Subject: New engraving machine for three parts at a time

We make small workshop machines and sell them through dealers. Badge, sign and trophy shops keep asking for a CNC engraving machine that cuts three equal parts from one program. We expect to sell 200 a year. The parts are up to 90 mm across, in plastic, wood, brass or aluminium, often cut wet.

We want travels of 400 mm across, 380 mm front to back and 180 mm up and down, with 7 m/min in the two level directions. The table must carry 30 kg. Each spindle needs 0.8 kW and 24,000 rpm, takes 3.175 mm shanks and sees up to 30 N of side force at the cutter. Positions must hold within 0.05 mm over the whole travel.

The operator stands at it, so the work surface should lie 800 to 1,050 mm above the floor. With everything that belongs to it, the machine may take 1.2 m of width and 1.6 m of depth. Dealers' lifting gear limits it to 360 kg. It runs one shift a day, mostly light engraving, in rooms up to 30 °C, on 220 V single phase at 3.5 kW. It takes G-code from a PC over USB. Cutting fluid must not reach the electrics, which must follow EN 60204-1. Dealers service it with hand tools.

Our cost, assembled, should stay under 6,000 euros.

We have lathes, machining centres, grinders, saws, a sheet-metal shop, welding and finishing. Regular suppliers do moulding, forging, extrusion, castings, springs, gears and electronics.

# The design

**What the brief asks of the structure**

The cutting load is small: three cutters at 30 N give 90 N. Wet chips, three tips at one height and 0.05 mm matter more than strength. The 360 kg and 6,000 euros limit how much iron and how many drives I can use.

**1. Move the table, not the bridge**

A moving bridge would save depth. But beam, saddle and spindles weigh about 60 kg, a little more than the moving table (about 26 kg) with its 30 kg load. A bridge on wide-set rails also racks easily unless it is driven on both sides. I fix the bridge and move the table on one central screw. The 540 mm tray then sweeps 540 + 380 = 920 mm, which 1.6 m of depth allows.

**2. Three spindles on one slide**

Three separate vertical axes would level the tips by program, but they add two drives, and the cost aim rules them out. One slide carries all three spindles. Each is pinched in its own slit clamp, so its tip is levelled by hand.

The pitch is 100 mm, which leaves 10 mm between 90 mm parts. Water-cooled 62 mm bodies fit this pitch, with 98 mm clamps 2 mm apart. ER11 collets take the shanks.

At the cutters, 90 N acts 180 mm below the middle of the slide's blocks. That is 16.2 N m; over an 80 mm block pitch it puts about 100 N sideways on each block, plus 23 N direct. The blocks are rated at 17.8 kN.

**3. Iron below, aluminium above**

The base and both uprights are one grey iron casting, so the table's rail seats and the beam's seats are milled in one set-up. A weldment would avoid the pattern, but needs many joints and the same machining. At 200 a year I accept the pattern.

The beam is a separate hollow A356 casting, 840 x 190 x 142 mm. It holds about 8.4 litres of metal: 22 kg in aluminium, 60 kg in iron. The extra 38 kg would take the estimated 323 kg past 360. Eight M10 screws and two dowels hold it.

**4. One drive, used three times**

Each axis has two 20 mm profile rails, four blocks and a 16 x 5 ball screw in a 60 mm channel. Motor bracket, bearing cap, end support and nut housing are common, so each is made 600 times a year. This serves the cost aim.

A C7 screw may err by 52 µm over 300 mm, which already breaks the 0.05 mm limit. C5 allows 23 µm, so I take C5 with a preloaded nut.

- **Speed:** 7,000 mm/min over a 5 mm lead is 1,400 rpm, so the motor drives the screw directly.
- **Y:** reaching 7 m/min in 0.1 s takes 56 kg x 1.17 m/s² = 66 N. Motor rotor and screw turn with it and add about 150 N, as 130 kg would; with 90 N of cutting, 306 N plus seal drag. A third of the motor's 3 N m gives 1 x 2π x 0.9 / 0.005 = 1,130 N. About 800 N should remain at full speed, to be tested.
- **X:** about 29 kg moves, so it needs less.
- **Z:** the slide weighs about 15 kg, or 147 N; its 2.2 N m motor gives about 800 N. A ball screw runs back, here with 147 x 0.005 x 0.9 / 2π = 0.11 N m, so the motor has a 1 N m spring-applied brake.
- **Load path:** peak thrust is 1.7 kN. The screw is rated at 13.5 kN, and a back-to-back pair of 7001 bearings takes thrust both ways.

**5. Keep chips off the Y drive**

A bellows under the table would lie in the wet. Instead a fixed steel cover spans the screw and rails. The carriage runs beneath its skirts and rises outside it to the table. The tray is clamped between carriage and table, with an O-ring under each screw and dowel hole. Its side walls and corners are 25 mm high and end 5 mm below the table's top, so that the cutters pass over them. Between the corners, the front and rear walls rise to 59 mm, since the T-slots drain toward them.

The aluminium table measures 470 x 440 mm and has five T-slots at 100 mm for M8 nuts. Pleated bellows cover the beam's front and reach over its upper front edge.

**6. Keep fluid out of the cabinet**

Tanks inside the cabinet would save floor, but a leak would meet the mains. Both tanks stand on the floor outside, and no hose enters. Leads to the axes and the head leave through a sealed plate on a collar 12 mm above the deck.

The spindles take 2.4 kW and the two power supplies up to 0.7 kW, which leaves 0.4 kW for losses. I allow for 23 A because inverters draw current unevenly: hence a C25 breaker with a 30 mA trip and 4 mm² supply wires. The stop button drops a contactor that feeds inverters and motor drivers. A captive bolt keeps the door shut until a key is used.

**7. Lines to the head**

Cables and hoses rise behind the left upright and roll in a drag chain behind the beam. They enter the head from behind; the spindles' lines continue through a corrugated conduit on its right. Motors, pumps, home switches and flow switch have plugs, so a dealer can change them without rewiring.

**Making**

- **Base, beam, table:** sand cast, then milled. Drafted walls let the patterns leave the sand; stock is left where rails and joints are cut.
- **Carriage, saddle, slide, clamps and drive blocks:** milled 6061. Small batches need no tooling.
- **Bearing caps and spacers:** turned C45.
- **Cabinet frame:** sawn S235 tube, welded. With a full table a leg carries about 870 N, or twice that if the cabinet rocks on two feet. On the 518 mm² left at the door bolt's holes that is 3.4 MPa.
- **Panels, tray and covers:** laser-cut DC01, 1.5 or 2 mm, bent where needed and powder coated.
- **Bought:** spindles, rails, screws, motors, bearings, switchgear, pumps, hoses, bellows and chain.

**Assembly and service**

1. Weld and coat the cabinet; fit its feet.
2. Fit out the electrical plate on the bench and lower it in; hang the door.
3. Bolt down the base and seal its edges.
4. Fit the Y drive, carriage, tray, table and Y cover.
5. Bolt on the beam; add the X drive, saddle, Z drive and slide.
6. Clamp the spindles and level their tips.
7. Fit covers, chain and lines; set out the tanks; test earth, leaks and stop circuit.

For service, four screws free the Y cover, which slides out forward with the table in place. The head cover lifts off without disturbing a line.

**Check against the brief**

- **Three 90 mm parts:** met, at 100 mm pitch.
- **Travel 380 and 180 mm:** met. Work taller than 105 mm can't pass under the saddle.
- **Travel 400 mm:** met at any height. The tray's side walls, corners included, end 910 mm above the floor; the tips go down to 915 mm and the coolant nozzles to 924 mm. Walls of 120 mm would hold more spray, but limit X to 243 - 131 = 112 mm each way low down, where the outer spindles meet them, even with the hoses bent clear. At full X an outer cutter runs wet beside the tray, so the guard called for below must catch spray and stream and lead both to the fluid tank, clear of the fan openings in the cabinet's sides.
- **30 kg on the table:** met. Set on a front corner, it puts about 500 N on one block, or 600 N with the table's own weight, against 17.8 kN.
- **7 m/min with 30 kg:** thrust suffices by calculation; to be tested.
- **0.8 kW, 24,000 rpm, 3.175 mm shanks:** met by the chosen spindles' ratings, but full power lasts only until the water's 40 °C pause while the radiator called for below is missing.
- **30 N at each cutter:** the rails carry it; stiffness at the tips is to be tested.
- **0.05 mm:** to be tested.
- **Work surface:** met, 915 mm.
- **Floor space:** met without guard and radiator, about 1.08 x 1.4 m with tanks and the drain hose's swing; to be checked with them.
- **360 kg:** estimated at 323 kg without guard and radiator; to be weighed with them.
- **220 V, 3.5 kW:** to be tested at full load.
- **One shift at 30 °C:** to be tested for light engraving, missed at full power. If a fifth of 2.4 kW becomes heat, 14 litres warm by 0.5 K a minute and reach the 40 °C pause within 20 minutes. I left out a radiator; one with a fan must go into the water's return line, sized to shed 0.48 kW, or more if the spindles' measured heat exceeds this guess, with the return below 40 °C. Whether the pump still gives enough flow through it has to be worked out.
- **G-code over USB:** provided; to be tested.
- **Dry electrics, EN 60204-1:** missed without the guard, since at full X fluid falls along the cabinet's side, next to a fan opening; to be tested with it.
- **Hand-tool service:** covers and drives are screwed on; to be tried by a dealer.
- **6,000 euros:** not costed; this has to be done before release, with guard and radiator included. The common drive and single slide serve it.

Two more weak spots remain. The coolant hoses must be bent clear of the tray's front wall by hand for deep jobs. The work area is open, so its guarding needs a risk assessment. It must get a guard round the whole travel of head and table, with a door that stays locked until spindles and axes stand still; this adds cost and, together with the radiator, must keep within the floor space and the 37 kg left below 360.

The model that follows has neither guard nor radiator yet. No machine may be released without the guard, nor without the radiator, since full power would still miss the brief.

design.py (build123d, millimetres) builds the pieces and their assembly, and ends with product, the parts list, where each made piece names the folder of its shop programs. Its other words: bodies: what moves as one, the first standing still; joins: how the copies of a body hold; joints: a tree, each at 0 in the pose drawn; stops: copies that meet at the end of a range; loops: pins that close a linkage; couples: gears, screws, belts and cables; followers: pushed along until they touch; cables: drawn only; order: each copy with the way it comes from, and how far; show: about six seconds of the product at work; along: threaded on before the wire is fixed; beside: lies by the product; slings: cloth or cord fast to two bodies; carries: the load of its use; yearly: how many are made in a year; spec: the ratings, loads, sizes and flows of such a product; drives: what moves each axis; tools: tool points with their payload; unit: two parts of one bought reducer or screw. Part 1 of 5:

FILE: design.py
"""Three-spindle fixed-gantry CNC engraver: 400 x 380 x 180 mm travel, on its own cabinet."""

import math
from collections import defaultdict, namedtuple
from functools import cache

from build123d import *


SIDES = (-1, 1)
UP, DOWN, LEFT, RIGHT, FRONT, BACK = (0, 0, 1), (0, 0, -1), (-1, 0, 0), (1, 0, 0), (0, -1, 0), (0, 1, 0)

# ---------------------------------------------------------------- shop standards
SHEET, HEAVY_SHEET, NAME_SHEET = 1.5, 2, 1  # each is bent at an inside radius of one thickness
BEND, HEAVY_BEND = 2 * SHEET, 2 * HEAVY_SHEET  # from an outside corner to the end of its bend
SEAM = 0.3  # gap where two flanges meet
EDGE_BREAK = 0.3  # on the cut edges that a hand meets; drawn on the pieces that are dressed by hand, left undrawn on those that are only milled or tumbled
PITCH = {3: 0.5, 4: 0.7, 5: 0.8, 6: 1, 8: 1.25, 10: 1.5, 12: 1.75, 16: 2}  # ISO 261, coarse
CLEAR = {3: 3.4, 4: 4.5, 5: 5.5, 6: 6.6, 8: 9, 10: 11, 12: 13.5}  # ISO 273, medium
CAP_HEAD = {3: (5.5, 2.5), 4: (7, 3), 5: (8.5, 4), 6: (10, 5), 8: (13, 6), 10: (16, 8), 12: (18, 10)}  # ISO 4762: head, key
SINK = {5: 9.5, 6: 11, 8: 14, 10: 17, 12: 20}  # counterbores
TAPPING_D, TAPPING_PILOT, TAPPING_CLEAR = 2.9, 2.3, 3.2
RIVET_NUT_HOLE, RIVET_NUT_L, RIVET_NUT_THREAD, RIVET_NUT_RIM = {5: 7, 6: 9}, {5: 10.4, 6: 12.6}, 5.5, 0.5  # with a reduced head, as set
FRAME_CLEAR = 7  # for M5 screws into the welded frame
DRILL_POINT = 140
DRAFT, CORE_DRAFT, STOCK, CAST_FILLET = 1, 2, 4, 6  # sand castings

# ---------------------------------------------------------------- cabinet
CABINET_W, CABINET_TOP = 600, 700
CABINET_D = 760
TUBE, TUBE_WALL, TUBE_R, TOP_TUBE_H = 60, 2.5, 5, 30
END_PLATE_T, CABINET_LOW, LOW_RAIL_Z, TOP_RAIL_Z = 15, 112, 116, 669
LEG_X, LEG_YS = (CABINET_W - TUBE) / 2, (TUBE / 2, CABINET_D - TUBE / 2)
LEG_L = CABINET_TOP - CABINET_LOW - 2 * END_PLATE_T
CROSS_L, SIDE_L = CABINET_W - 2 * TUBE, CABINET_D - 2 * TUBE
MID_RAIL_Y = 360
RAIL_SCREW_XS, VENT_D = (-200, 0, 200), 4
FLOOR_DRAIN_PITCH = (440, 600)
FOOT_D, FOOT_H, FOOT_THREAD, FOOT_L = 80, 18, 16, 150
DOOR_W, DOOR_Z, DOOR_H, DOOR_DEEP = 472, 177.6, 489, 22
PIVOT_IN, PIVOT_ASIDE, PIVOT_D, PIVOT_L, PIVOT_WASHER_T = 11, 24, 6, 6, 1.6  # the swinging corner clears the leg by 2.5
PIVOT_X = DOOR_W / 2 - PIVOT_ASIDE
DOOR_SWING, STAY_ARM, STAY_POST_AT, STAY_W, STAY_PLAY = 105, 157, (85, 40), 15, 0.3
DOOR_BOLT_Y, DOOR_BOLT_Z, DOOR_BOLT_WAY, DOOR_BOLT_L, DOOR_BOLT_SLEEVE = 15, 545, 12, 40, 20  # level with the buttons, reached through the left side
PUSHER_X, PUSHER_Y, PUSHER_PITCH, PUSHER_THROW, STRIKE_W, STRIKE_H = -160, 44, 30, 38, 100, 16
BUTTON_HOLE, STOP_AT, LAMP_AT, START_AT = 22.3, (-188, 577), (-129, 577), (-188, 508)
DOOR_STUD_AT, FRAME_STUD_AT, REAR_STUD_AT = (170, 470), (440, 300), (-170, 310)
APRON_Z, APRON_OUT, APRON_KNEE, APRON_BEVEL = 682, 25, 788, 55
NAME_PLATE_W, NAME_PLATE_H, NAME_PLATE_Z, PLATE_SCREW_IN = 400, 100, 735, 7
WARNING_W, WARNING_H, WARNING_AT, LABEL_T = 115, 175, (174, 570), 0.2
FAN_Y, FAN_Z, FAN_S, FAN_T, FAN_PITCH, FAN_BORE, FAN_FLANGE, FILTER_T = 190, 400, 120, 25, 105, 115, 4, 8
REAR_W, REAR_LOW, REAR_TOP = 590, 120, 697
MAINS_AT, USB_AT, FLOW_AT = (-220, 220), (200, 560), (-190, 560)
REAR_SOCKETS = {"flow": (-120, 470), "water": (-80, 400), "flood": (-40, 400)}
MAINS_HOLE, USB_HOLE, SOCKET_HOLE, FLOW_PITCH = 20.2, 22.3, 16.2, 40
TANK_W, TANK_D, TANK_H, TANK_WALL, TANK_TAPER, LID_H, LID_RISE = 300, 290, 190, 2, 5, 22, 5
HANDLE_L, HANDLE_W, HANDLE_H, LATCH_W, LATCH_T = 140, 12, 20, 110, 3
TANKS = [(-475, 800, 0), (60, 960, 0)]  # cooling water beside the cabinet; cutting fluid behind it
PUMP_AT, LID_HOLE_D, LID_DRAIN_AT, BASKET_D, BASKET_H = (60, 40), 36, (65, -65), 100, 175

# ---------------------------------------------------------------- ball-screw drive, the same on X, Y and Z
# A drive's frame: origin at the screw's shoulder, z along the thread, y away from the bed.
RAIL_W, RAIL_H, RAIL_WAIST, RAIL_PITCH, RAIL_END, RAIL_SINK = 20, 17.5, 14.6, 60, 7, 8.5  # 20 mm profile rail
BLOCK_H, BLOCK_W, BLOCK_L, BLOCK_STEEL, BLOCK_GAP, BLOCK_HOLES, BLOCK_THREAD = 30, 44, 77.5, 50.5, 4.6, (36, 32), 6
SCREW_D, LEAD, JOURNAL, JOURNAL_L, JOURNAL_THREAD, DRIVE_END, DRIVE_END_L, TAIL, TAIL_L = 16, 5, 12, 36, 14, 10, 15, 10, 11
NUT_D, NUT_L, NUT_FLANGE, NUT_FLANGE_T, NUT_FLATS, NUT_PCD = 28, 40, 48, 10, 40, 38  # DIN 69051 flange
SEAT, CARRIER, FLOOR, LAND = 2, 32, -30, 3  # rail seat, carriage's face and channel floor from the screw; height of the shoulder
CHANNEL_W, FIT = 60, 0.04  # the channel locates motor bracket and end support
BEARING_D, BEARING_W, TAIL_BEARING_D = 28, 8, 26  # 7001 pair and 6000
THRUST_RACE, TAIL_RACE = 17, 15.1  # their inner rings
BRACKET_NOSE, BRACKET_L, BRACKET_BORE, BRACKET_FOOT, BRACKET_BOLT_X, BRACKET_BOLT_ZS = 2, 74, 24, 50, 23.5, (-16, -50)
WINDOW_W, WINDOW_ZS, WINDOW_R = 32, (-69, -22), 8.5
CAP_D, CAP_T, CAP_BORE, CAP_PCD, CAP_GAP, CAP_SPIGOT_BORE = 54, 3.5, 18, 42, 0.7, 23  # the flange stays clear, so the spigot clamps the outer rings
SPACER_D, SPACER_L, LOCK_NUT_D, LOCK_NUT_L = 16, 7.5, 22, 11
COUPLING_D, COUPLING_Z, COUPLING_L, COUPLING_HUB, PINCH_AT = 25, -38, 30, 10, (8.5, 3.5)
SUPPORT_T, SUPPORT_LIP, SUPPORT_BORE = 16, 4, 18
HOUSING_W, HOUSING_LOW, HOUSING_BOLTS, GRIP = 54, -20, (40, 20), 11
BUFFER_D, BUFFER_T = 28, 8  # a crash at rapid speed squeezes it 2.7; the screws' heads leave it 5.2
MOTOR_S, MOTOR_PITCH, MOTOR_PILOT, MOTOR_PILOT_H, MOTOR_SHAFT, MOTOR_SHAFT_L = 56.4, 47.14, 38.1, 1.6, 8, 21  # NEMA 23
MOTOR_FRONT, MOTOR_REAR, MOTOR_L, Z_MOTOR_L, ROTOR_D, BRAKE_L = 5, 14, 112, 80, 34, 36
ENCODER_S, ENCODER_L = 50, 26
SWITCH_W, SWITCH_H, SWITCH_ZS, SWITCH_PITCH, SWITCH_TAIL_Z, SWITCH_LEAD_AT, LEAD_HOLE = 32, 8, (14, 34), 25, 18, (-22, 58), 12
SOCKET_THREAD, SOCKET_H, SOCKET_COLLAR, PLUG_D, PLUG_AXIS, PLUG_ARM = 12, 11, 3, 15, 21, 36  # M12 to IEC 61076-2
LINK_THREAD, LINK_D, LINK_AXIS, LINK_SOCKET_L, LINK_PLUG_L, LINK_REACH = 8, 10, 7, 34, 28, 6  # M8, in the lead of a home switch
OIL_TUBE, OIL_THREAD, OIL_STUD, OIL_PORT_H, ELBOW_S, ELBOW_AXIS, ELBOW_ARM = 3, 6, 5, 23.5, 8, 6, 9
OIL_BAR, OIL_BAR_PITCH, OIL_WAY_PITCH, OIL_NUT_L, OIL_WAYS = (90, 20, 12), 76, 12, 7, 5  # a distributor feeds the nut and the four blocks
EDGE_PIN, EDGE_PIN_OUT = (6, 16), 8  # two of them lie against the master rail's blocks, and square what these carry
NUT_START = CAP_GAP + BRACKET_NOSE + CAP_T + BUFFER_T + NUT_FLANGE_T + NUT_L / 2  # the housing's middle at the buffer

# ---------------------------------------------------------------- base, table and Y axis
DECK_Z, BASE_R = 808, 8
BASE_W = 592  # a sand casting needs 4 a side between the cabinet's panels
BASE_YS, EAVES = (3, CABINET_D + 6), 9  # it overhangs the rear panel, so that drips fall clear
BASE_H = DECK_Z - CABINET_TOP
DECK_T, SPINE_T, SPINE_W, BASE_WALL, BASE_RIB, BASE_RIB_YS, CORNER_FILL, POCKET_R = 14, 50, 92, 14, 9, (255, 500), 62, 12
BASE_BOLT_SINK, BASE_PAD_D, BASE_PAD_H, BEAD = 22, 40, 3, 6
COLUMN_T, COLUMN_FRONT, COLUMN_KNEE, COLUMN_BROW = 45, 330, 126, 466
Y_GAUGE, Y_SEAT, Y_PAD_XS, Y_PAD_YS, Y_RAIL_L, Y_RAIL_Y = 220, 4, (91, 126), (20, 656), 620, 339
Y_COVER_W, Y_COVER_H, Y_COVER_YS, Y_SKIRT, Y_LEG_L, Y_COVER_SCREW = 310, 69, (3, 741), 14, 33, (24, 17)
Y_NECK, Y_LIP, Y_LIP_SCREW_X = 16, 18, 110  # the neck leaves a finger 25 before the carriage, ISO 13854
BAFFLE_X, BAFFLE_H, BAFFLE_FOOT, BAFFLE_IN = 141, 30, 4, 9
Y_CHANNEL_YS, Y_CHANNEL_R, Y_SHOULDER_Y = (12, BASE_YS[1] + 30), 10.5, 498  # open behind: it drains there, and the motor comes out there
HARNESS_X, HARNESS_Y, HARNESS_SLOT, BASE_EARTH_AT = -220, 658, (34, 92), (-165, 630)
COLLAR, COLLAR_H, ENTRY_T, ENTRY_PITCH = (46, 124), 12, 10, 108
CARRIAGE_Y, Y_BLOCK_PITCH, TABLE_BOLT_X = 277, 140, 170
CARRIAGE_L, CARRIAGE_T, RISER_W, TABLE_DOWEL, Y_OIL_X, NUT_OIL_X, OIL_HOLE = 194, 18, 24, (6, 24), -60, -19, 10
O_RING_BORE, O_RING_CORD, SQUEEZE = 12, 2, 0.2
CARRIAGE_Z = DECK_Z + Y_SEAT + BLOCK_H
TRAY_W, TRAY_YS, TRAY_Z, TRAY_SIDE_H, TRAY_END_H, TRAY_CORNER = 490, (5, 545), 885, 25, 59, 20  # the cutters pass over its sides and corners
TRAY_DRAIN_AT, TRAY_DRAIN_D = (205, 500), 24
TABLE_W, TABLE_YS, TABLE_T, SLOT_PITCH, SLOT_COUNT = 470, (18, 458), 28, 100, 5
SLOT_THROAT, SLOT_LIP, SLOT_W, SLOT_H, TABLE_SINK = 10, 10, 17, 7, 9  # DIN 650 for M8 nuts
TABLE_Z = TRAY_Z + HEAVY_SHEET
BLANK_D, BLANK_T, BLANK_XS, BLANK_Y = 90, 8, (-79, 45), 176  # the work on the table
Y_RANGE = (-128, 252)

# ---------------------------------------------------------------- beam and X axis
BEAM_L, BEAM_LOW, BEAM_H = 840, 1046, 190
BEAM_Y, BEAM_D, BEAM_WALL, BEAM_FRONT_WALL, BEAM_HUMP, BEAM_PARTING, CORE_R = 460, 142, 14, 20, 88, 76, 6
BEAM_BEVEL = 8  # cast on both rear edges, so that the corners are no heavier than the walls that feed them
BEAM_END_BEVEL = 2  # milled where the ends meet the cast back
BEAM_BOLT_YS, BEAM_DOWEL_Y, BEAM_DOWEL, DOWEL_SLOT = (57, 76, 95, 114), 18, (8, 24), 4
COLUMN_X, COLUMN_H = (BASE_W - COLUMN_T) / 2, BEAM_LOW - DECK_Z
X_SCREW_Z, X_GAUGE, X_RAIL_L, X_BLOCK_PITCH, X_SHOULDER_X = 1132, 120, 600, 84, -252
BELLOWS_Y, BELLOWS_LOW, BELLOWS_TOP, BELLOWS_BACK, FOLD, FOLDS, CLOTH = 414, 1044, 1260, 475, 15, 35, 0.8
GUARD_Y, GUARD_LOW, GUARD_BACK, GUARD_SCREW_XS, GUARD_SCREW_Y = 432, 1025, 484, (-380, -130, 130, 380), 14
END_SCREWS, END_MOTOR_GAP, END_LEAD_AT = [(y, z) for y in (60, 115) for z in (-79, 97)], 62, (90, -30)
CHAIN_YS, CHAIN_LOW, CHAIN_H, CHAIN_R, CHAIN_BEND_X, CHAIN_END_X, CHAIN_PITCH, CHAIN_WALL = (616, 702), 1101, 35, 75, 170, 50, 40, 1.5
CHAIN_TAB, CHAIN_SCREW_PITCH = 24, 60
TROUGH_XS, TROUGH_BACK, TROUGH_LIP, TROUGH_SCREW_XS, TROUGH_SCREW_H = (-235, 370), 62, 26, (-200, -20, 160, 340), 50
OILER_Y, OILER_Z, OILER_PITCH, OILER_W = 366, 917, 36, 66
X_RANGE = (-200, 200)

# ---------------------------------------------------------------- head and Z axis
SADDLE_Y, SADDLE_W, SADDLE_LOW, SADDLE_T = BEAM_Y - BLOCK_H, 167, 1020, 43
Z_GAUGE, Z_RAIL_L, Z_BLOCK_PITCH, Z_SHOULDER_Z = 112, 344, 80, 1294
SADDLE_TOP = Z_SHOULDER_Z + BRACKET_L
HEAD_FRONT, HEAD_TOP, HEAD_HEM, HEAD_TAIL_Y, HEAD_TAIL_LOW = 335, 1523, 1323, 360, 1036
HEAD_W = SADDLE_W + 2 * SHEET
HEAD_BACK, HEAD_SCREW_Y, HEAD_SCREW_ZS = 500, 402, (1062, 1200, 1345)
HOOD_LIP, HOOD_SCREW_Y, HOOD_SCREW_ZS, X_OIL_Z, Z_LINK_AT = 18, 346, (1390, 1505), 1290, (10, 1325)
ARM_W, ARM_SLOT, ARM_SLOT_AT, ARM_SLOT_R, BACK_LIP, BACK_SCREW_ZS = 150, (100, 22), (-14, 19.5), 5, 16, (1300, 1490)
SKID_Y, SKID_D, SKID_L = 590, 12, 12
LOGO_S, LOGO_Z, X_LABEL = 80, 1469, (106, 52, 1365)
GLAND_AT, GLAND_HOLE, GLAND_D, GLAND_L, CONDUIT_D, CONDUIT_BORE, CONDUIT_RIB = (410, 1429), 37, 44, 30, 34, 29, 5
CONDUIT_BOW = [(166, 405, 1417), (204, 391, 1390), (221, 369, 1357), (208, 344, 1327), (176, 323, 1309), (135, 308, 1299)]
CONDUIT_END, CONDUIT_STRAIGHT = (34, 298, 1289), 40
TIE_W, TIE_T, TIE_HEAD, TIE_BORE, TIE_CIRCLE, MOUTH_TIE_BORE = 2.5, 1, 4, 17, 9.6, 27
MOUTH_TIE = (CONDUIT_END[0] - TIE_HEAD, *CONDUIT_END[1:])
TIES = {"left": ((-70, 295, 1270), (-4, 0, -3)), "middle": ((6, 295, 1251), (-1, 0, -4)), "right": ((76, 295, 1254), (4, 0, -3))}  # over each spindle: where its three lines are tied, and their way down
OIL_HOLE_AT = (455, 1290)
SLIDE_Y, SLIDE_Z, SLIDE_T = SADDLE_Y - SADDLE_T - BLOCK_H, 1146, 16
SLIDE_W, SLIDE_WING_W, SLIDE_LOW, SLIDE_TOP, SLIDE_R = 156, 300, 1050, 1214, 11
SPINDLE_Y, SPINDLE_XS, SPINDLE_D, SPINDLE_TOP, SPINDLE_L, NOSE_L = 300, (-100, 0, 100), 62, 1187, 188, 9
COLLET_NUT_D, COLLET_NUT_L, CUTTER_D, CUTTER_L, TIP_Z = 19, 13, 3.175, 38, 958  # ER11
NIPPLE_X, NIPPLE_Y, NIPPLE_H, SOCKET_Y, PLUG_H = 13, -12, 26, 11, 28
CLAMP_D, CLAMP_W, CLAMP_H, CLAMP_LOW, CLAMP_EAR, CLAMP_FILLET = 82, 98, 72, SLIDE_LOW, 12, 8.5
CLAMP_SLIT, CLAMP_BOLTS, CLAMP_GRIP, CLAMP_DOWEL_PITCH, CLAMP_DOWEL_OUT = 2.5, (80, 54), 26, 52, 6
CLAMP_PINCH_PITCH, CLAMP_SEAT, CLAMP_THREAD_Y = 18, 10, 23
SLIDE_PIN, SLIDE_PIN_OUT = (3, 12), 4  # edge pins that pass the motor bracket
CLAMP_BACK = SLIDE_Y - SLIDE_T - SPINDLE_Y
MANIFOLD_X, MANIFOLD_Z, MANIFOLD_S, MANIFOLD_L = 50, 1141, 30, 96
MANIFOLD_FOOT, MANIFOLD_FOOT_T, MANIFOLD_BOLT_X, MANIFOLD_R = 58, 8, 23.5, 5
GALLERY_D, CHAMBER_L, PORT, PORT_L, SIDE_PORT_Y, TOP_PORT_Y, INLET_Y, POST_Y = 5, 44, 10, 11, -79, -65, -38, -16
VALVE_THREAD, VALVE_THREAD_L, VALVE_LIFT = 12, 10, 3
POST_THREAD, POST_STUD, POST_FLATS = 8, 12, 13
HOSE_D, HOSE_NECK, HOSE_BORE, HOSE_PITCH, NOZZLE_L = 16, 11, 6, 14, 28
HOSE_RUNS = [
    [(10, 258, 1142), (-30, 255, 1143), (-54, 252, 1138), (-62, 249, 1118), (-63, 246, 1087), (-60, 242, 1049)],
    [(48, 276, 1195), (55, 268, 1222), (67, 250, 1219), (76, 235, 1183), (74, 226, 1146), (59, 222, 1112)],
    [(100, 254, 1143), (135, 250, 1128), (154, 248, 1095), (164, 252, 1048), (155, 258, 994)],
]
NOZZLE_WAYS = [(0.25, -0.08, -1), (-0.5, -0.08, -1), (-0.4, 0.15, -1)]
DISTRIBUTOR_X, DISTRIBUTOR_LOW, DISTRIBUTOR_W, DISTRIBUTOR_H, DISTRIBUTOR_T, DISTRIBUTOR_OUT = -48, 1128, 26, 68, 16, 9
DISTRIBUTOR_WAY_Z, DISTRIBUTOR_PITCH, DISTRIBUTOR_NUT_L = 1135, 15, 5
DISTRIBUTOR_SCREW_ZS, LOW_OIL_Z, SLIDE_EARTH_AT = (7, 19), 1143.5, (-66, 1146)
Z_RANGE = (-43, 137)  # at its lower end the cutters reach the table

# ---------------------------------------------------------------- electrical plate: x, and height above the floor
PANEL_T, PANEL_XS, PANEL_ZS = 4, (-208, 236), (132, 696)
PANEL_Y = MID_RAIL_Y - TUBE / 2 - PANEL_T
INVERTER_XS, INVERTER_Z, INVERTER_SIZE, INVERTER_SCREWS = (-150, -50, 50), 600, (85, 142, 113), [(-36, 65), (36, -65)]
DRIVER_XS, DRIVER_Z, DRIVER_SIZE, DRIVER_SCREWS = (-175, -125, -75), 377, (34, 118, 76), [(12, 54), (12, -54)]
SUPPLY_AT, SUPPLY_SIZE, SUPPLY_PITCH = (172, 552), (124, 225, 41), (50, 150)
BOARD_AT, BOARD_SIZE, BOARD_PITCH, BOARD_T, BOARD_R, STANDOFF_H = (22, 377), (140, 100), (130, 90), 1.6, 2, 8
DUCT_X, DUCT_ZS, DUCT_W, DUCT_D, DUCT_WALL, DUCT_PITCH, DUCT_SLOT, DUCT_SLOTS, DUCT_SCREW_X = -50, (285, 469), 50, 80, 1.5, 12.5, 9, 23, 120
DIN_X, DIN_Z, DIN_L, DIN_W, DIN_H, DIN_SCREW_XS = 15, 206, 400, 35, 7.5, (-190, 95, 190)  # EN 60715 top hat
BREAKER_X, MAINS_FILTER_X, CONTACTOR_X, TERMINALS_X, CONTROL_SUPPLY_X, DIN_UNIT_H = -150, -87.5, -12.5, 56.25, 160, 86
EARTH_AT = (215, 310)
BOARD_PLUG_Y, BOARD_PLUG_H = 36, 7
BOARD_TOP_PLUGS = {"flow": -37.5, "X step": -12.5, "Y step": 12.5, "Z step": 37.5, "bus": 62.5}  # x on the plate
BOARD_LOW_PLUGS = {"X home": -37.5, "Y home": -25, "Z home": -12.5, "stop": 0, "water": 12.5, "flood": 25, "brake": 37.5, "24 V": 62.5}
BOARD_USB = (91, BOARD_AT[1], 1.5)


# ================================================================ features
LOW = (Align.CENTER, Align.CENTER, Align.MIN)
CUT = Mode.SUBTRACT
Holes = namedtuple("Holes", "kind d depth way points through sink sink_depth", defaults=(False, 0, 0))


def both(width):
    return -width / 2, width / 2


def facing(point, way, across=None):
    """The place at point whose z runs along way."""
    return Plane(origin=point, x_dir=across, z_dir=way).location


def block(xs, ys, zs, mode=Mode.ADD):
    with Locations((min(xs), min(ys), min(zs))):
        Box(*(abs(b - a) for a, b in (xs, ys, zs)), align=Align.MIN, mode=mode)


def disc(d, z0, z1, mode=Mode.ADD):
    with Locations((0, 0, min(z0, z1))):
        Cylinder(d / 2, abs(z1 - z0), align=LOW, mode=mode)


def outline(plane, corners):
    """A sketch through corners (u, v), or (u, v, radius) where they are round."""
    clockwise = sum(a[0] * b[1] - a[1] * b[0] for a, b in zip(corners, [*corners[1:], corners[0]])) < 0
    with BuildSketch(plane) as sketch:
        Polygon(*[c[:2] for c in corners[:: -1 if clockwise else 1]], align=None)
        for u, v, radius in (c for c in corners if len(c) == 3):
            fillet(sketch.vertices().sort_by_distance((u, v, 0))[0], radius)
    return sketch.sketch


def oblong(us, vs, radius=0):
    return [(u, v, radius)[: 3 if radius else 2] for u, v in ((us[0], vs[0]), (us[1], vs[0]), (us[1], vs[1]), (us[0], vs[1]))]


def mirrored(half):
    """The whole outline of which half is the +u side."""
    return [*half, *[(-c[0], *c[1:]) for c in reversed(half)]]


def prism(plane, corners, length, mode=Mode.ADD, taper=0):
    extrude(outline(plane, corners), length, taper=taper, mode=mode)


def turned(*profile, mode=Mode.ADD):
    """A revolve about z through (diameter, z)."""
    revolve(outline(Plane.XZ, [(d / 2, z) for d, z in profile]), Axis.Z, mode=mode)


def hexagon(flats, z0, z1, mode=Mode.ADD):
    with BuildSketch(Plane.XY.offset(z0)) as sketch:
        RegularPolygon(flats / 2, 6, major_radius=False)
    extrude(sketch.sketch, z1 - z0, mode=mode)


def corners_of(pitch):
    return [(u, v) for u in both(pitch[0]) for v in both(pitch[1])]


def spread(at, offsets):
    return [(at[0] + u, at[1] + v, 0) for u, v in offsets]


def level(points, z):
    return [(x, y, z) for x, y in points]


def on_circle(d, angles, z=0):
    return [(d / 2 * math.cos(math.radians(a)), d / 2 * math.sin(math.radians(a)), z) for a in angles]


def tapped(size, depth, way, points, through=False):
    return Holes("tap", size, depth, way, points, through)


def drilled(d, depth, way, points, through=True, sink=0, sink_depth=0):
    return Holes("drill", d, depth, way, points, through, sink, sink_depth)


def bolted(size, depth, way, points, sink_depth=0):
    return drilled(CLEAR[size], depth, way, points, True, SINK[size] if sink_depth else 0, sink_depth)


def reamed(d, depth, way, points, through=False):
    return Holes("ream", d, depth, way, points, through)


def for_rivet_nuts(way, points, size=5):
    return Holes("rivet", RIVET_NUT_HOLE[size], TUBE_WALL, way, points, True)


def pilot(holes):
    """Diameter and full-diameter depth of the drilled hole."""
    if holes.kind == "tap":
        return round(round((holes.d - PITCH[holes.d]) * 20 + 1e-6) / 20, 2), holes.depth + (0 if holes.through else 3 * PITCH[holes.d])
    return (holes.d - 0.2, holes.depth + 1) if holes.kind == "ream" else (holes.d, holes.depth)


@cache
def hole_shape(holes):
    d, depth = pilot(holes)
    mouth = [(holes.sink, 0), (holes.sink, holes.sink_depth), (holes.d, holes.sink_depth)] if holes.sink else [(holes.d, 0)]
    if holes.kind == "rivet":
        mouth = [(d + 2 * RIVET_NUT_RIM, 0), (d, RIVET_NUT_RIM)]
    step = [(d, holes.depth), (d, depth)] if d < holes.d else []
    point = depth + d / 2 / math.tan(math.radians(DRILL_POINT / 2))
    with BuildPart() as hole:
        turned((0, 0), *mouth, (holes.d, holes.depth), *([(0, holes.depth)] if holes.through else [*step, (0, point)]))
    return hole.part


def drill(*sets):
    for holes in sets:
        shape = hole_shape(holes._replace(way=None, points=None))
        with Locations(*[facing(p, holes.way) for p in holes.points]):
            add(shape, mode=CUT)


def dowel_slot(holes):
    """Lengthens the second of two dowel holes along their line, so that their distance may scatter."""
    first, second = map(Vector, holes.points)
    with BuildSketch(Plane(second, second - first, holes.way)) as slot:
        SlotCenterToCenter(DOWEL_SLOT, holes.d)
    extrude(slot.sketch, holes.depth, mode=CUT)


def moved(place, *sets):
    """Hole sets as they lie once their frame stands at place."""
    spot = lambda p: tuple(round(v, 3) + 0.0 for v in (place * Pos(p)).position)
    way = lambda w: tuple(round(a - b) for a, b in zip(spot(w), spot((0, 0, 0))))
    return [h._replace(way=way(h.way), points=[spot(p) for p in h.points]) for h in sets]


def heads(place, *sets):
    """Where the screws of these holes stand."""
    return [place * facing(Vector(p) + Vector(h.way) * h.sink_depth, -Vector(h.way)) for h in sets for p in h.points]


def flange(wall, t, start, end, shape, angle=90):
    """Bends a flange toward +z of the sheet that lies on wall. The corner runs from start to end, with the sheet on its left.
    shape is the flange's outside height, or its outline about the corner's middle. Gives the flange's plane."""
    a, b = (wall.from_local_coords(p) for p in (start, end))
    along, width, setback = (b - a).normalized(), (b - a).length, 2 * t * math.tan(math.radians(angle / 2))
    out, middle = along.cross(wall.z_dir), (a + b) / 2
    root = middle - out * setback
    hinge = Axis(root + wall.z_dir * 2 * t, -along)
    revolve(outline(Plane(root, -along, -out), oblong(both(width), (0, t))), hinge, angle)
    turn = lambda v: v.rotate(Axis((0, 0, 0), -along), angle)
    leaf = Plane(middle, -along, turn(wall.z_dir))
    prism(leaf, shape if isinstance(shape, list) else oblong(both(width), (setback, shape)), t)
    return leaf


def ribbed(path, pitch, profile, bore_d):
    """A hose along path whose diameter repeats profile, (share of the pitch, diameter), at about that pitch."""
    count = round(path.length / pitch)
    rings = [((k + share) / count, d) for k in range(count) for share, d in profile] + [(1, profile[0][1])]
    planes, across = [], Plane(path @ 0, z_dir=path % 0).x_dir
    for at, d in rings:
        way = path % at
        across = (across - way * across.dot(way)).normalized()
        planes.append(Plane(path @ at, across, way))
    outer = [Wire.make_circle(d / 2, plane) for plane, (at, d) in zip(planes, rings)]
    inner = [Wire.make_circle(bore_d / 2, plane) for plane in (*planes[: -1 : len(profile)], planes[-1])]
    walls = [face for wires in (outer, inner) for face in Shell.make_loft(wires, ruled=True).faces()]
    return Solid(Shell([*walls, Face(outer[0], [inner[0]]), Face(outer[-1], [inner[-1]])])).fix()


# ================================================================ the three linear axes
Linear = namedtuple("Linear", "name body bed frame thread nut gauge rail_l rail_z block_zs motor_l motor_turn")


def linear(name, body, bed, frame, nut, ends, gauge, rail_l, rail_z, block_z, block_pitch, motor_l, motor_turn):
    """nut: the housing's middle as drawn; ends: how near it comes to the shoulder, and how far it goes; motor_turn: of its sockets, from the bed."""
    overrun = nut + ends[0] - NUT_START
    thread = round(nut + ends[1] + overrun + NUT_L / 2 + BUFFER_T + SUPPORT_LIP)
    return Linear(name, body, bed, frame, thread, nut, gauge, rail_l, rail_z, [block_z + s * block_pitch / 2 for s in SIDES], motor_l, motor_turn)


Y_NUT_Y, Z_NUT_Z = 199, 1110
X_AXIS = linear("X", "head", "frame", facing((X_SHOULDER_X, BEAM_Y + SEAT, X_SCREW_Z), RIGHT, UP), -X_SHOULDER_X, X_RANGE,
                X_GAUGE, X_RAIL_L, -X_SHOULDER_X, -X_SHOULDER_X, X_BLOCK_PITCH, MOTOR_L, 0)
Y_AXIS = linear("Y", "table", "frame", facing((0, Y_SHOULDER_Y, DECK_Z + Y_SEAT - SEAT), FRONT, RIGHT), Y_SHOULDER_Y - Y_NUT_Y, (-Y_RANGE[1], -Y_RANGE[0]),
                Y_GAUGE, Y_RAIL_L, Y_SHOULDER_Y - Y_RAIL_Y, Y_SHOULDER_Y - CARRIAGE_Y, Y_BLOCK_PITCH, MOTOR_L, 180)
Z_AXIS = linear("Z", "slide", "head", facing((0, SADDLE_Y - SADDLE_T + SEAT, Z_SHOULDER_Z), DOWN, RIGHT), Z_SHOULDER_Z - Z_NUT_Z, (-Z_RANGE[1], -Z_RANGE[0]),
                Z_GAUGE, Z_RAIL_L, Z_SHOULDER_Z - SADDLE_LOW - Z_RAIL_L / 2, Z_SHOULDER_Z - SLIDE_Z, Z_BLOCK_PITCH, Z_MOTOR_L, -90)
AXES = (X_AXIS, Y_AXIS, Z_AXIS)

# Where the large pieces' own origins stand
BASE = Pos(0, 0, DECK_Z)
BEAM = Pos(0, BEAM_Y, X_SCREW_Z)
SADDLE = Pos(0, SADDLE_Y, X_SCREW_Z)
SLIDE = Pos(0, SLIDE_Y, SLIDE_Z)
CARRIAGE = Pos(0, CARRIAGE_Y, CARRIAGE_Z)
TRAY = Pos(0, CARRIAGE_Y, TRAY_Z)
TABLE = Pos(0, CARRIAGE_Y, TABLE_Z)
MANIFOLD = Pos(MANIFOLD_X, SLIDE_Y - SLIDE_T, MANIFOLD_Z)
CLAMPS = [Pos(x, SPINDLE_Y, CLAMP_LOW) for x in SPINDLE_XS]
TO_BED = (0, -1, 0)


def rail_stations(length):
    count = int((length - 2 * RAIL_END) // RAIL_PITCH) + 1
    return [(k - (count - 1) / 2) * RAIL_PITCH for k in range(count)]


def rail_points(axis, y):
    return [(s * axis.gauge / 2, y, axis.rail_z + z) for s in SIDES for z in rail_stations(axis.rail_l)]


def support_z(axis):
    return axis.thread - SUPPORT_LIP


SWITCH_POINTS = [(x, FLOOR, sum(SWITCH_ZS) / 2) for x in both(SWITCH_PITCH)]  # beside the screw, where a key reaches them


def bed_holes(axis, web, through):
    """In a bed, for the rails, the motor bracket, the end support and the home switch; in a dry one, for the switch's lead too."""
    feet = [(s * BRACKET_BOLT_X, FLOOR, z) for z in (*BRACKET_BOLT_ZS, support_z(axis) + SUPPORT_T / 2) for s in SIDES]
    lead = [drilled(LEAD_HOLE, web, TO_BED, [(SWITCH_LEAD_AT[0], FLOOR, SWITCH_LEAD_AT[1])])] if through else []
    return [tapped(5, 13, TO_BED, rail_points(axis, SEAT)),
            tapped(5, web if through else 12, TO_BED, feet, through),
            tapped(3, web if through else 7, TO_BED, SWITCH_POINTS, through), *lead]


def block_points(axis, y):
    along, across = BLOCK_HOLES
    return [(s * axis.gauge / 2 + u, y, z + v) for s in SIDES for z in axis.block_zs for u in both(across) for v in both(along)]


def housing_points(y, z):
    return [(u, y, z + v) for u in both(HOUSING_BOLTS[0]) for v in both(HOUSING_BOLTS[1])]


def carrier_holes(axis, t, block_sink, housing_sink):
    """In a plate of thickness t, for its four blocks and the nut housing."""
    return [bolted(5, t, TO_BED, block_points(axis, CARRIER + t), block_sink), bolted(6, t, TO_BED, housing_points(CARRIER + t, axis.nut), housing_sink)]


def edge_pin_points(axis, d, side):
    """On the carrier's face, against the inner (-1) or outer (1) flank of the master rail's blocks."""
    return [(axis.gauge / 2 + side * (BLOCK_W + d) / 2, CARRIER, z) for z in axis.block_zs]


def edge_pin_holes(axis, side):
    return reamed(EDGE_PIN[0], EDGE_PIN[1] - EDGE_PIN_OUT, BACK, edge_pin_points(axis, EDGE_PIN[0], side))


# ---------------------------------------------------------------- made pieces of a drive
DIAGONALS, SQUARE = (45, 135, 225, 315), (0, 90, 180, 270)  # the nut's screws pass between the cap's
CHANNEL_FIT = both(CHANNEL_W - FIT)
LEAD_IN = 0.5
BRACKET_BOLTS = bolted(5, 2 * -FLOOR, TO_BED, [(s * BRACKET_BOLT_X, -FLOOR, z) for z in BRACKET_BOLT_ZS for s in SIDES], 2 * -FLOOR - BRACKET_FOOT)
BRACKET_CAP_TAPS = tapped(4, 8, DOWN, on_circle(CAP_PCD, SQUARE, BRACKET_NOSE))
BRACKET_MOTOR_TAPS = tapped(5, 13, UP, [(u, v, -BRACKET_L) for u in both(MOTOR_PITCH) for v in both(MOTOR_PITCH)])
CAP_HOLES = bolted(4, CAP_T, DOWN, on_circle(CAP_PCD, SQUARE, BRACKET_NOSE + CAP_GAP + CAP_T))
SUPPORT_BOLTS = bolted(5, BRACKET_FOOT, TO_BED, [(s * BRACKET_BOLT_X, FLOOR + BRACKET_FOOT, SUPPORT_T / 2) for s in SIDES])
HOUSING_NUT_TAPS = tapped(5, 12, UP, on_circle(NUT_PCD, DIAGONALS, -NUT_L / 2))
HOUSING_TAPS = tapped(6, 13, TO_BED, housing_points(CARRIER, 0))
MOTOR_SEAT_D, MOTOR_SEAT_L = MOTOR_PILOT + 0.05, 14


def channel_section(top):
    """What stands in the channel, with a lead-in on its lower edges."""
    return mirrored([(CHANNEL_FIT[1] - LEAD_IN, FLOOR), (CHANNEL_FIT[1], FLOOR + LEAD_IN), (CHANNEL_FIT[1], top)])


def bore(d, mouth, floor):
    """A round seat along z, with a lead-in at its mouth."""
    inward = math.copysign(LEAD_IN, floor - mouth)
    turned((0, mouth), (d + 2 * LEAD_IN, mouth), (d, mouth + inward), (d, floor), (0, floor), mode=CUT)


def make_motor_bracket():
    with BuildPart() as bracket:
        prism(Plane.XY.offset(-BRACKET_L), channel_section(-FLOOR), BRACKET_L + BRACKET_NOSE)
        bore(BEARING_D, BRACKET_NOSE, -2 * BEARING_W)
        disc(BRACKET_BORE, -BRACKET_L, 0, CUT)
        bore(MOTOR_SEAT_D, -BRACKET_L, MOTOR_SEAT_L - BRACKET_L)
        prism(Plane.XZ.offset(FLOOR), oblong(both(WINDOW_W), WINDOW_ZS, WINDOW_R), WINDOW_W / 2 - FLOOR, CUT)
        drill(BRACKET_BOLTS, BRACKET_CAP_TAPS, BRACKET_MOTOR_TAPS)
    return bracket.part


def cap_profile():
    """The spigot presses the outer rings; the flange stays clear of the bracket."""
    low, spigot = BRACKET_NOSE + CAP_GAP, BEARING_D - 0.1
    return [(CAP_SPIGOT_BORE, 0), (spigot - LEAD_IN, 0), (spigot, LEAD_IN / 2), (spigot, low), (CAP_D, low), (CAP_D, low + CAP_T - LEAD_IN),
            (CAP_D - 2 * LEAD_IN, low + CAP_T), (CAP_BORE, low + CAP_T), (CAP_BORE, 1), (CAP_SPIGOT_BORE, 1)]


def make_bearing_cap():
    with BuildPart() as cap:
        turned(*cap_profile())
        drill(CAP_HOLES)
    return cap.part


SPACER_BORE = JOURNAL + 0.1


def make_bearing_spacer():
    with BuildPart() as spacer:
        disc(SPACER_D, 0, SPACER_L)
        disc(SPACER_BORE, 0, SPACER_L, CUT)
    return spacer.part


SUPPORT_SEAT_Z = SUPPORT_LIP - 1


def make_end_support():
    with BuildPart() as support:
        prism(Plane.XY, channel_section(FLOOR + BRACKET_FOOT), SUPPORT_T)
        disc(SUPPORT_BORE, 0, SUPPORT_T, CUT)
        bore(TAIL_BEARING_D, SUPPORT_T, SUPPORT_SEAT_Z)
        drill(SUPPORT_BOLTS)
    return support.part


def make_nut_housing():
    with BuildPart() as housing:
        block(both(HOUSING_W), (HOUSING_LOW, CARRIER), both(NUT_L))
        bore(NUT_D, -NUT_L / 2, NUT_L / 2)
        drill(HOUSING_NUT_TAPS, HOUSING_TAPS)
    return housing.part


# ---------------------------------------------------------------- bought pieces of a drive
def rail_section(play):
    w, n, h = RAIL_W / 2 + play, RAIL_WAIST / 2 + play, RAIL_H
    return mirrored([(w, -play), (w, h * 0.45), (n, h * 0.58), (n, h * 0.68), (w, h * 0.8), (w, h * 0.95 + play), (w - h * 0.05, h + play)])


def make_rail(axis):
    with BuildPart() as rail:
        prism(Plane.YZ.offset(-axis.rail_l / 2), rail_section(0), axis.rail_l)
        drill(drilled(6, RAIL_H, DOWN, [(x, 0, RAIL_H) for x in rail_stations(axis.rail_l)], True, SINK[5], RAIL_SINK))
    return rail.part


BLOCK_TAPS = tapped(5, BLOCK_THREAD, DOWN, [(u, v, BLOCK_H) for u in both(BLOCK_HOLES[0]) for v in both(BLOCK_HOLES[1])], True)
BLOCK_OIL_PORT = tapped(OIL_THREAD, OIL_STUD + 1, LEFT, [(BLOCK_L / 2, 0, OIL_PORT_H)], True)


def make_rail_block():
    with BuildPart() as carriage:
        block(both(BLOCK_STEEL), both(BLOCK_W), (BLOCK_GAP, BLOCK_H))
        chamfer(carriage.edges().filter_by(Axis.X).group_by(Axis.Z)[-1], 0.6)
        block(both(BLOCK_L), both(BLOCK_W - 1.4), (BLOCK_GAP, BLOCK_H - 1.3))  # end caps and wipers
        prism(Plane.YZ.offset(-BLOCK_L / 2), rail_section(0.1), BLOCK_L, CUT)
        drill(BLOCK_TAPS, BLOCK_OIL_PORT)
    return carriage.part


def make_ball_screw(axis):
    # Screw and nut are drawn without their ball track
    top, low, groove = axis.thread, -JOURNAL_L - DRIVE_END_L, axis.thread + BEARING_W
    with BuildPart() as screw:
        turned((0, low), (DRIVE_END - 1, low), (DRIVE_END, low + 0.5), (DRIVE_END, -JOURNAL_L), (JOURNAL, -JOURNAL_L), (JOURNAL, 0), (SCREW_D - 0.6, 0), (SCREW_D, 0.3),
               (SCREW_D, top - 0.8), (SCREW_D - 1.6, top), (TAIL, top), (TAIL, groove), (9.6, groove), (9.6, groove + 1.1), (TAIL, groove + 1.1),
               (TAIL, top + TAIL_L - 0.5), (TAIL - 1, top + TAIL_L), (0, top + TAIL_L))
    return screw.part


NUT_HOLES = bolted(5, NUT_FLANGE_T, UP, on_circle(NUT_PCD, DIAGONALS, -NUT_L / 2 - NUT_FLANGE_T))
NUT_OIL_PORT = tapped(OIL_THREAD, OIL_STUD + 1, TO_BED, [(0, NUT_FLATS / 2, -(NUT_L + NUT_FLANGE_T) / 2)], True)


def make_ball_nut():
    low = -NUT_L / 2 - NUT_FLANGE_T
    with BuildPart() as nut:
        turned((SCREW_D + 0.1, low), (NUT_FLANGE, low), (NUT_FLANGE, -NUT_L / 2), (NUT_D - 0.02, -NUT_L / 2), (NUT_D - 0.02, NUT_L / 2 - 0.8), (NUT_D - 1.6, NUT_L / 2), (SCREW_D + 0.1, NUT_L / 2))
        block(both(NUT_FLANGE), both(NUT_FLATS), (low, NUT_L / 2), Mode.INTERSECT)
        drill(NUT_HOLES, NUT_HOLES._replace(points=on_circle(NUT_PCD, (0, 180), low)), NUT_OIL_PORT)
    return nut.part


def make_ring(inner, outer, width):
    with BuildPart() as ring:
        disc(outer, 0, width)
        disc(inner, 0, width, CUT)
    return ring.part


def make_lock_nut():
    with BuildPart() as nut:
        turned((JOURNAL, 0), (LOCK_NUT_D, 0), (LOCK_NUT_D, LOCK_NUT_L - 2), (SPACER_D + 1, LOCK_NUT_L), (JOURNAL, LOCK_NUT_L))
        with PolarLocations(LOCK_NUT_D / 2, 4):
            Box(4, 3, LOCK_NUT_L, align=LOW, mode=CUT)
    return nut.part


def make_circlip():
    with BuildPart() as clip:
        with Locations((0, 0.3)):
            disc(12.6, 0, 1)
        block(both(8.4), (-7.8, -4), (0, 1))
        disc(9.6, 0, 1, CUT)
        block(both(2.4), (-8, 0), (0, 1), CUT)
    return clip.part


PINCH = facing((*PINCH_AT, COUPLING_HUB / 2), BACK)  # the seat of a hub's screw


def coupling_jaws(angles, zs, grow=0):
    for angle in angles:
        with Locations(Rot(0, 0, angle)):
            block((6 - grow, COUPLING_D / 2 - 1 + grow), both(6 + 2 * grow), zs, CUT if grow else Mode.ADD)


def make_coupling_hub(shaft):
    """A clamping hub, its jaws toward +z."""
    with BuildPart() as hub:
        disc(COUPLING_D, 0, COUPLING_HUB)
        coupling_jaws(DIAGONALS[::2], (COUPLING_HUB, COUPLING_L - COUPLING_HUB - 1))
        disc(shaft, 0, COUPLING_HUB, CUT)
        block((0, COUPLING_D), both(1), (0, COUPLING_HUB), CUT)
        with Locations(PINCH):
            disc(6, 0, COUPLING_D, CUT)
            disc(CLEAR[3], -PINCH_AT[1], 0, CUT)
            disc(3, -COUPLING_D, 0, CUT)
    return hub.part


def make_coupling_spider():
    with BuildPart() as spider:
        disc(COUPLING_D - 0.5, COUPLING_HUB, COUPLING_L - COUPLING_HUB)
        disc(DRIVE_END + 0.6, 0, COUPLING_L, CUT)
        coupling_jaws(DIAGONALS, (0, COUPLING_L), 0.01)
    return spider.part


def motor_case(top, low):
    """A length of the motor's case, its corners hollowed for the screws' heads."""
    edge, notch = MOTOR_S / 2, MOTOR_PITCH / 2 - 4.8
    quarter = [(edge, notch), (notch, notch, 4.5), (notch, edge)]
    prism(Plane.XY.offset(low), mirrored([*[(c[0], -c[1], *c[2:]) for c in reversed(quarter)], *quarter]), top - low)


MOTOR_HOLES = drilled(5.2, MOTOR_FRONT, UP, [(u, v, -MOTOR_FRONT) for u in both(MOTOR_PITCH) for v in both(MOTOR_PITCH)])


def make_motor_flange():
    with BuildPart() as end:
        prism(Plane.XY, oblong(both(MOTOR_S), both(MOTOR_S), 4), -MOTOR_FRONT)
        disc(MOTOR_PILOT, 0, MOTOR_PILOT_H)
        disc(MOTOR_SHAFT + 0.1, -MOTOR_FRONT, MOTOR_PILOT_H, CUT)
        drill(MOTOR_HOLES)
    return end.part


def make_motor_stator(length):
    with BuildPart() as stator:
        motor_case(-MOTOR_FRONT, MOTOR_REAR - length)
        disc(ROTOR_D + 0.4, 0, -length, CUT)
    return stator.part


END_SOCKET, BRAKE_SOCKET, ENCODER_SOCKET = (facing((0, -size / 2, z), FRONT, RIGHT) for size, z in ((MOTOR_S, MOTOR_REAR / 2), (MOTOR_S, -BRAKE_L / 2), (ENCODER_S, -ENCODER_L / 2)))


def socket(place):
    """A threaded barrel, with the key that turns its plug the right way."""
    with Locations(place):
        disc(SOCKET_THREAD + 1.5, 0, SOCKET_COLLAR)
        disc(SOCKET_THREAD, 0, SOCKET_H)
        disc(SOCKET_THREAD - 3.5, SOCKET_COLLAR, SOCKET_H, CUT)
        block((3.5, 4.5), both(1), (SOCKET_COLLAR, SOCKET_H))


def make_angled_plug():
    """On a socket's foot; its lead leaves along +x."""
    # Its coupling nut turns, but is drawn in one with the body
    with BuildPart() as plug:
        turned((SOCKET_THREAD, SOCKET_COLLAR + 1), (PLUG_D, SOCKET_COLLAR + 1), (PLUG_D, 14), (PLUG_D - 1, 14), (PLUG_D - 1, PLUG_AXIS + 5), (PLUG_D - 5, PLUG_AXIS + 7),
               (0, PLUG_AXIS + 7), (0, SOCKET_H), (SOCKET_THREAD, SOCKET_H))
        with Locations(facing((0, 0, PLUG_AXIS), RIGHT)):
            disc(PLUG_D - 3, 0, PLUG_ARM - 12)
            disc(PLUG_D - 6, 0, PLUG_ARM)
    return plug.part


def make_motor_end():
    with BuildPart() as end:
        motor_case(MOTOR_REAR, 0)
        socket(END_SOCKET)
        disc(MOTOR_SHAFT + 0.1, 0, MOTOR_REAR, CUT)
    return end.part


def make_motor_rotor(length):
    with BuildPart() as rotor:
        disc(MOTOR_SHAFT, 0.5 - length, MOTOR_SHAFT_L)
        chamfer(rotor.edges().group_by(Axis.Z)[-1], 0.5)
        disc(ROTOR_D, MOTOR_REAR + 0.5 - length, -MOTOR_FRONT - 0.5)
        block(both(MOTOR_SHAFT), (MOTOR_SHAFT / 2 - 0.5, MOTOR_SHAFT), (6, MOTOR_SHAFT_L), CUT)
    return rotor.part


def make_motor_brake():
    with BuildPart() as brake:
        motor_case(0, -BRAKE_L)
        socket(BRAKE_SOCKET)
    return brake.part


def make_motor_encoder():
    with BuildPart() as cover:
        far, near = ENCODER_S / 2, ENCODER_S / 2 - 14
        prism(Plane.XY, mirrored([(near, -far), (far, -near), (far, near), (near, far)]), -ENCODER_L)
        fillet(cover.edges().group_by(Axis.Z)[0], 3)
        socket(ENCODER_SOCKET)
    return cover.part


def motor_place(axis, back=0):
    return axis.frame * Pos(0, 0, -BRACKET_L - back) * Rot(0, 0, axis.motor_turn)

def motor_plugs(axis):
    """Where the plugs of motor, brake and encoder stand."""
    end, brake, turn = motor_place(axis, axis.motor_l), BRAKE_L if axis is Z_AXIS else 0, Rot(0, 0, 0 if axis is not X_AXIS else 180)
    return {"motor": end * END_SOCKET * turn, **({"brake": end * BRAKE_SOCKET * turn} if brake else {}), "encoder": end * Pos(0, 0, -brake) * ENCODER_SOCKET * turn}


SWITCH_HOLES = drilled(CLEAR[3], SWITCH_H, TO_BED, [(x, y + SWITCH_H, z) for x, y, z in SWITCH_POINTS], True, 6.5, 2)


def make_home_switch():
    """It senses the ball nut's steel flange across 2 mm."""
    with BuildPart() as switch:
        block(both(SWITCH_W), (FLOOR, FLOOR + SWITCH_H), SWITCH_ZS)
        drill(SWITCH_HOLES)
    return switch.part


def make_link_socket():
    """Its mouth on z = 0, in a clip whose foot is stuck on toward -y."""
    with BuildPart() as link:
        turned((0, -LINK_SOCKET_L), (6, -LINK_SOCKET_L), (LINK_D, 8 - LINK_SOCKET_L), (LINK_D, 0), (LINK_THREAD, 0), (LINK_THREAD, -LINK_REACH), (0, -LINK_REACH))
        block(both(14), (-LINK_AXIS, 2), (-24, -8))
    return link.part


def make_link_plug():
    with BuildPart() as plug:
        turned((0, 0.5 - LINK_REACH), (LINK_THREAD, 0.5 - LINK_REACH), (LINK_THREAD, 0), (LINK_D, 0), (LINK_D, LINK_PLUG_L - 8), (6, LINK_PLUG_L), (0, LINK_PLUG_L))
    return plug.part


LINKS = {"X": facing((-360, BEAM_Y + BEAM_D + LINK_AXIS, X_SCREW_Z + END_LEAD_AT[1]), LEFT, UP),  # on the beam's back, the deck and the saddle's back
         "Y": facing((-45, 600, DECK_Z + LINK_AXIS), FRONT, RIGHT), "Z": facing((Z_LINK_AT[0], SADDLE_Y + LINK_AXIS, Z_LINK_AT[1]), RIGHT, DOWN)}


def make_oil_elbow():
    """Its tube leaves along +x."""
    with BuildPart() as elbow:
        disc(OIL_THREAD, -OIL_STUD, 0)
        block(both(ELBOW_S), both(ELBOW_S), (0, ELBOW_AXIS + ELBOW_S / 2))
        with Locations(facing((0, 0, ELBOW_AXIS), RIGHT)):
            disc(ELBOW_S - 1, 0, ELBOW_ARM)
    return elbow.part


def oil_elbows(axis):
    """The nut's, then those on the blocks' outer ends: left before right, on X the lower before the upper, the motor's end first."""
    mouths = {"X": (RIGHT, RIGHT, RIGHT, RIGHT, RIGHT), "Y": (LEFT, BACK, BACK, BACK, BACK), "Z": (LEFT, BACK, RIGHT, BACK, LEFT)}[axis.name]
    ports = [(Vector(NUT_OIL_PORT.points[0]) + Vector(0, 0, axis.nut), BACK),
             *[((s * axis.gauge / 2, SEAT + OIL_PORT_H, z + end * BLOCK_L / 2), (0, 0, end)) for s in SIDES for end, z in zip(SIDES, axis.block_zs)]]
    return [axis.frame * facing(at, way, mouth) for (at, way), mouth in zip(ports, mouths)]


OIL_BAR_HOLES = drilled(CLEAR[4], OIL_BAR[2], DOWN, [(x, 0, OIL_BAR[2]) for x in both(OIL_BAR_PITCH)], True, 8, 4)
OIL_BAR_WAYS = [((k - (OIL_WAYS - 1) / 2) * OIL_WAY_PITCH, -OIL_BAR[1] / 2 - OIL_NUT_L, OIL_BAR[2] / 2) for k in range(OIL_WAYS)]
OIL_BAR_ENDS = [(s * (OIL_BAR[0] / 2 + OIL_NUT_L), 0, OIL_BAR[2] / 2) for s in SIDES]
Y_OIL_BAR, X_OIL_BAR = CARRIAGE * Pos(Y_OIL_X, 0, CARRIAGE_T) * Rot(0, 0, 90), facing((0, SADDLE_Y, X_OIL_Z), BACK, LEFT)


def make_oil_bar():
    """A port at each end, and a row of metering outlets."""
    with BuildPart() as bar:
        block(both(OIL_BAR[0]), both(OIL_BAR[1]), (0, OIL_BAR[2]))
        with Locations(*[facing(at, BACK) for at in OIL_BAR_WAYS], *[facing(at, (-s, 0, 0)) for s, at in zip(SIDES, OIL_BAR_ENDS)]):
            disc(9, 0, OIL_NUT_L)
        drill(OIL_BAR_HOLES)
    return bar.part


def oil_bar_taps(place):
    return moved(place, tapped(4, 10, DOWN, [(x, y, 0) for x, y, _ in OIL_BAR_HOLES.points]))[0]


# ================================================================ base with uprights
def lean(height, angle=DRAFT):
    return height * math.tan(math.radians(angle))


COLUMN_BACK = BEAM_Y + BEAM_D
BAFFLE_FACE, BAFFLE_YS = Y_COVER_W / 2 - SHEET, (Y_COVER_YS[0] + BAFFLE_IN, Y_COVER_YS[1] - BAFFLE_IN)
Y_COVER_SCREW_YS = (Y_COVER_YS[0] + Y_COVER_SCREW[0], Y_COVER_YS[1] - Y_COVER_SCREW[0])
Y_FLOOR = Y_SEAT - SEAT + FLOOR
CORED_CHANNEL = oblong(both(CHANNEL_W - 2 * STOCK), (Y_CHANNEL_YS[0] + STOCK, Y_CHANNEL_YS[1] - STOCK), Y_CHANNEL_R)
SHOULDER_PLAY = 0.5  # the second rail is set to the first
BASE_BOLTS = bolted(12, BASE_H, DOWN, [(s * LEG_X, y, 0) for y in LEG_YS for s in SIDES], BASE_BOLT_SINK)
BASE_EARTH_TAP = tapped(4, 8, UP, [(*BASE_EARTH_AT, -DECK_T)])
ENTRY_TAPS = tapped(5, 12, DOWN, [(HARNESS_X, HARNESS_Y + y, COLLAR_H) for y in both(ENTRY_PITCH)])
BASE_BED = moved(BASE.inverse() * Y_AXIS.frame, *bed_holes(Y_AXIS, SPINE_T + Y_FLOOR, False))
COLUMN_TAPS = tapped(10, 20, DOWN, [(s * COLUMN_X, BEAM_Y + y, COLUMN_H) for s in SIDES for y in BEAM_BOLT_YS])
COLUMN_DOWELS = reamed(BEAM_DOWEL[0], BEAM_DOWEL[1] / 2, DOWN, [(s * COLUMN_X, BEAM_Y + BEAM_DOWEL_Y, COLUMN_H) for s in SIDES])
BAFFLE_TAPS = [tapped(4, 8, (-s, 0, 0), [(s * BAFFLE_FACE, y, Y_COVER_SCREW[1]) for y in Y_COVER_SCREW_YS]) for s in SIDES]
OILER = Pos(lean(OILER_Z - DECK_Z) - BASE_W / 2, OILER_Y, OILER_Z) * Rot(0, DRAFT, 0)
OILER_TAPS = tapped(5, 10, tuple(Vector(RIGHT).rotate(Axis.Y, DRAFT)), [tuple((BASE.inverse() * OILER * Pos(0, y, 14)).position) for y in both(OILER_PITCH)])


def cored_pocket(corners, ceiling):
    """The sand that leaves a pocket in the base's underside."""
    with BuildPart() as sand:
        prism(Plane.XY.offset(BASE_PAD_H - BASE_H), corners, BASE_H - BASE_PAD_H - ceiling, taper=CORE_DRAFT)
        fillet(sand.faces().sort_by(Axis.Z)[-1].edges(), CAST_FILLET)
    return sand.part


def base_pockets():
    edges = (BASE_YS[0] + BASE_WALL - BASE_RIB / 2, *BASE_RIB_YS, BASE_YS[1] - EAVES - BASE_WALL + BASE_RIB / 2)
    rib, inner, outer, r = Y_GAUGE / 2 - BASE_RIB / 2, Y_GAUGE / 2 + BASE_RIB / 2, BASE_W / 2 - BASE_WALL, POCKET_R
    pockets = []
    for row, (a, b) in enumerate((a + BASE_RIB / 2, b - BASE_RIB / 2) for a, b in zip(edges, edges[1:])):
        front = [(outer - CORNER_FILL, a, r), (outer, a + CORNER_FILL, r)] if row == 0 else [(outer, a, r)]
        back = [(outer, b - CORNER_FILL, r), (outer - CORNER_FILL, b, r)] if row == len(BASE_RIB_YS) else [(outer, b, r)]
        pockets.append(cored_pocket(oblong((-rib, rib), (a, b), r), SPINE_T))
        for s in SIDES:
            pockets.append(cored_pocket([(s * x, y, r) for x, y, r in ((inner, a, r), *front, *back, (inner, b, r))], DECK_T))
            pockets.append(cored_pocket(oblong((s * SPINE_W / 2, s * (rib - CAST_FILLET - 1)), (a + r, b - r), r), DECK_T))
    return pockets


def uprights():
    """Both uprights with a slice of the deck under them: their front view cut by their side view. The root fillets run out just under the deck."""
    top, outer, inner, deep, root = COLUMN_H + STOCK, BASE_W / 2, BASE_W / 2 - COLUMN_T, DECK_T / 2, CAST_FILLET + 2
    slope, front, back = (COLUMN_BROW - COLUMN_FRONT) / (COLUMN_H - COLUMN_KNEE), COLUMN_FRONT - 2 * root, COLUMN_BACK + 3 * root
    with BuildPart() as pair:
        prism(Plane.XZ, mirrored([(outer - lean(deep), -deep), (outer, 0), (outer - lean(top), top), (inner + lean(top), top), (inner, -0.2, root)]), -CABINET_D)
        prism(Plane.YZ.offset(-BASE_W), [(front, -DECK_T), (back, -DECK_T), (back, -0.1), (COLUMN_BACK + lean(top), -0.1, root), (COLUMN_BACK, top), (COLUMN_BROW + slope * STOCK, top),
                                         (COLUMN_FRONT + lean(COLUMN_KNEE), COLUMN_KNEE, 20), (COLUMN_FRONT, -0.1, root), (front, -0.1)], 2 * BASE_W, Mode.INTERSECT)
    return pair.part


def base_block(mode=Mode.ADD):
    prism(Plane.XY, oblong(both(BASE_W), BASE_YS, BASE_R), BASE_PAD_H - BASE_H, mode, DRAFT)
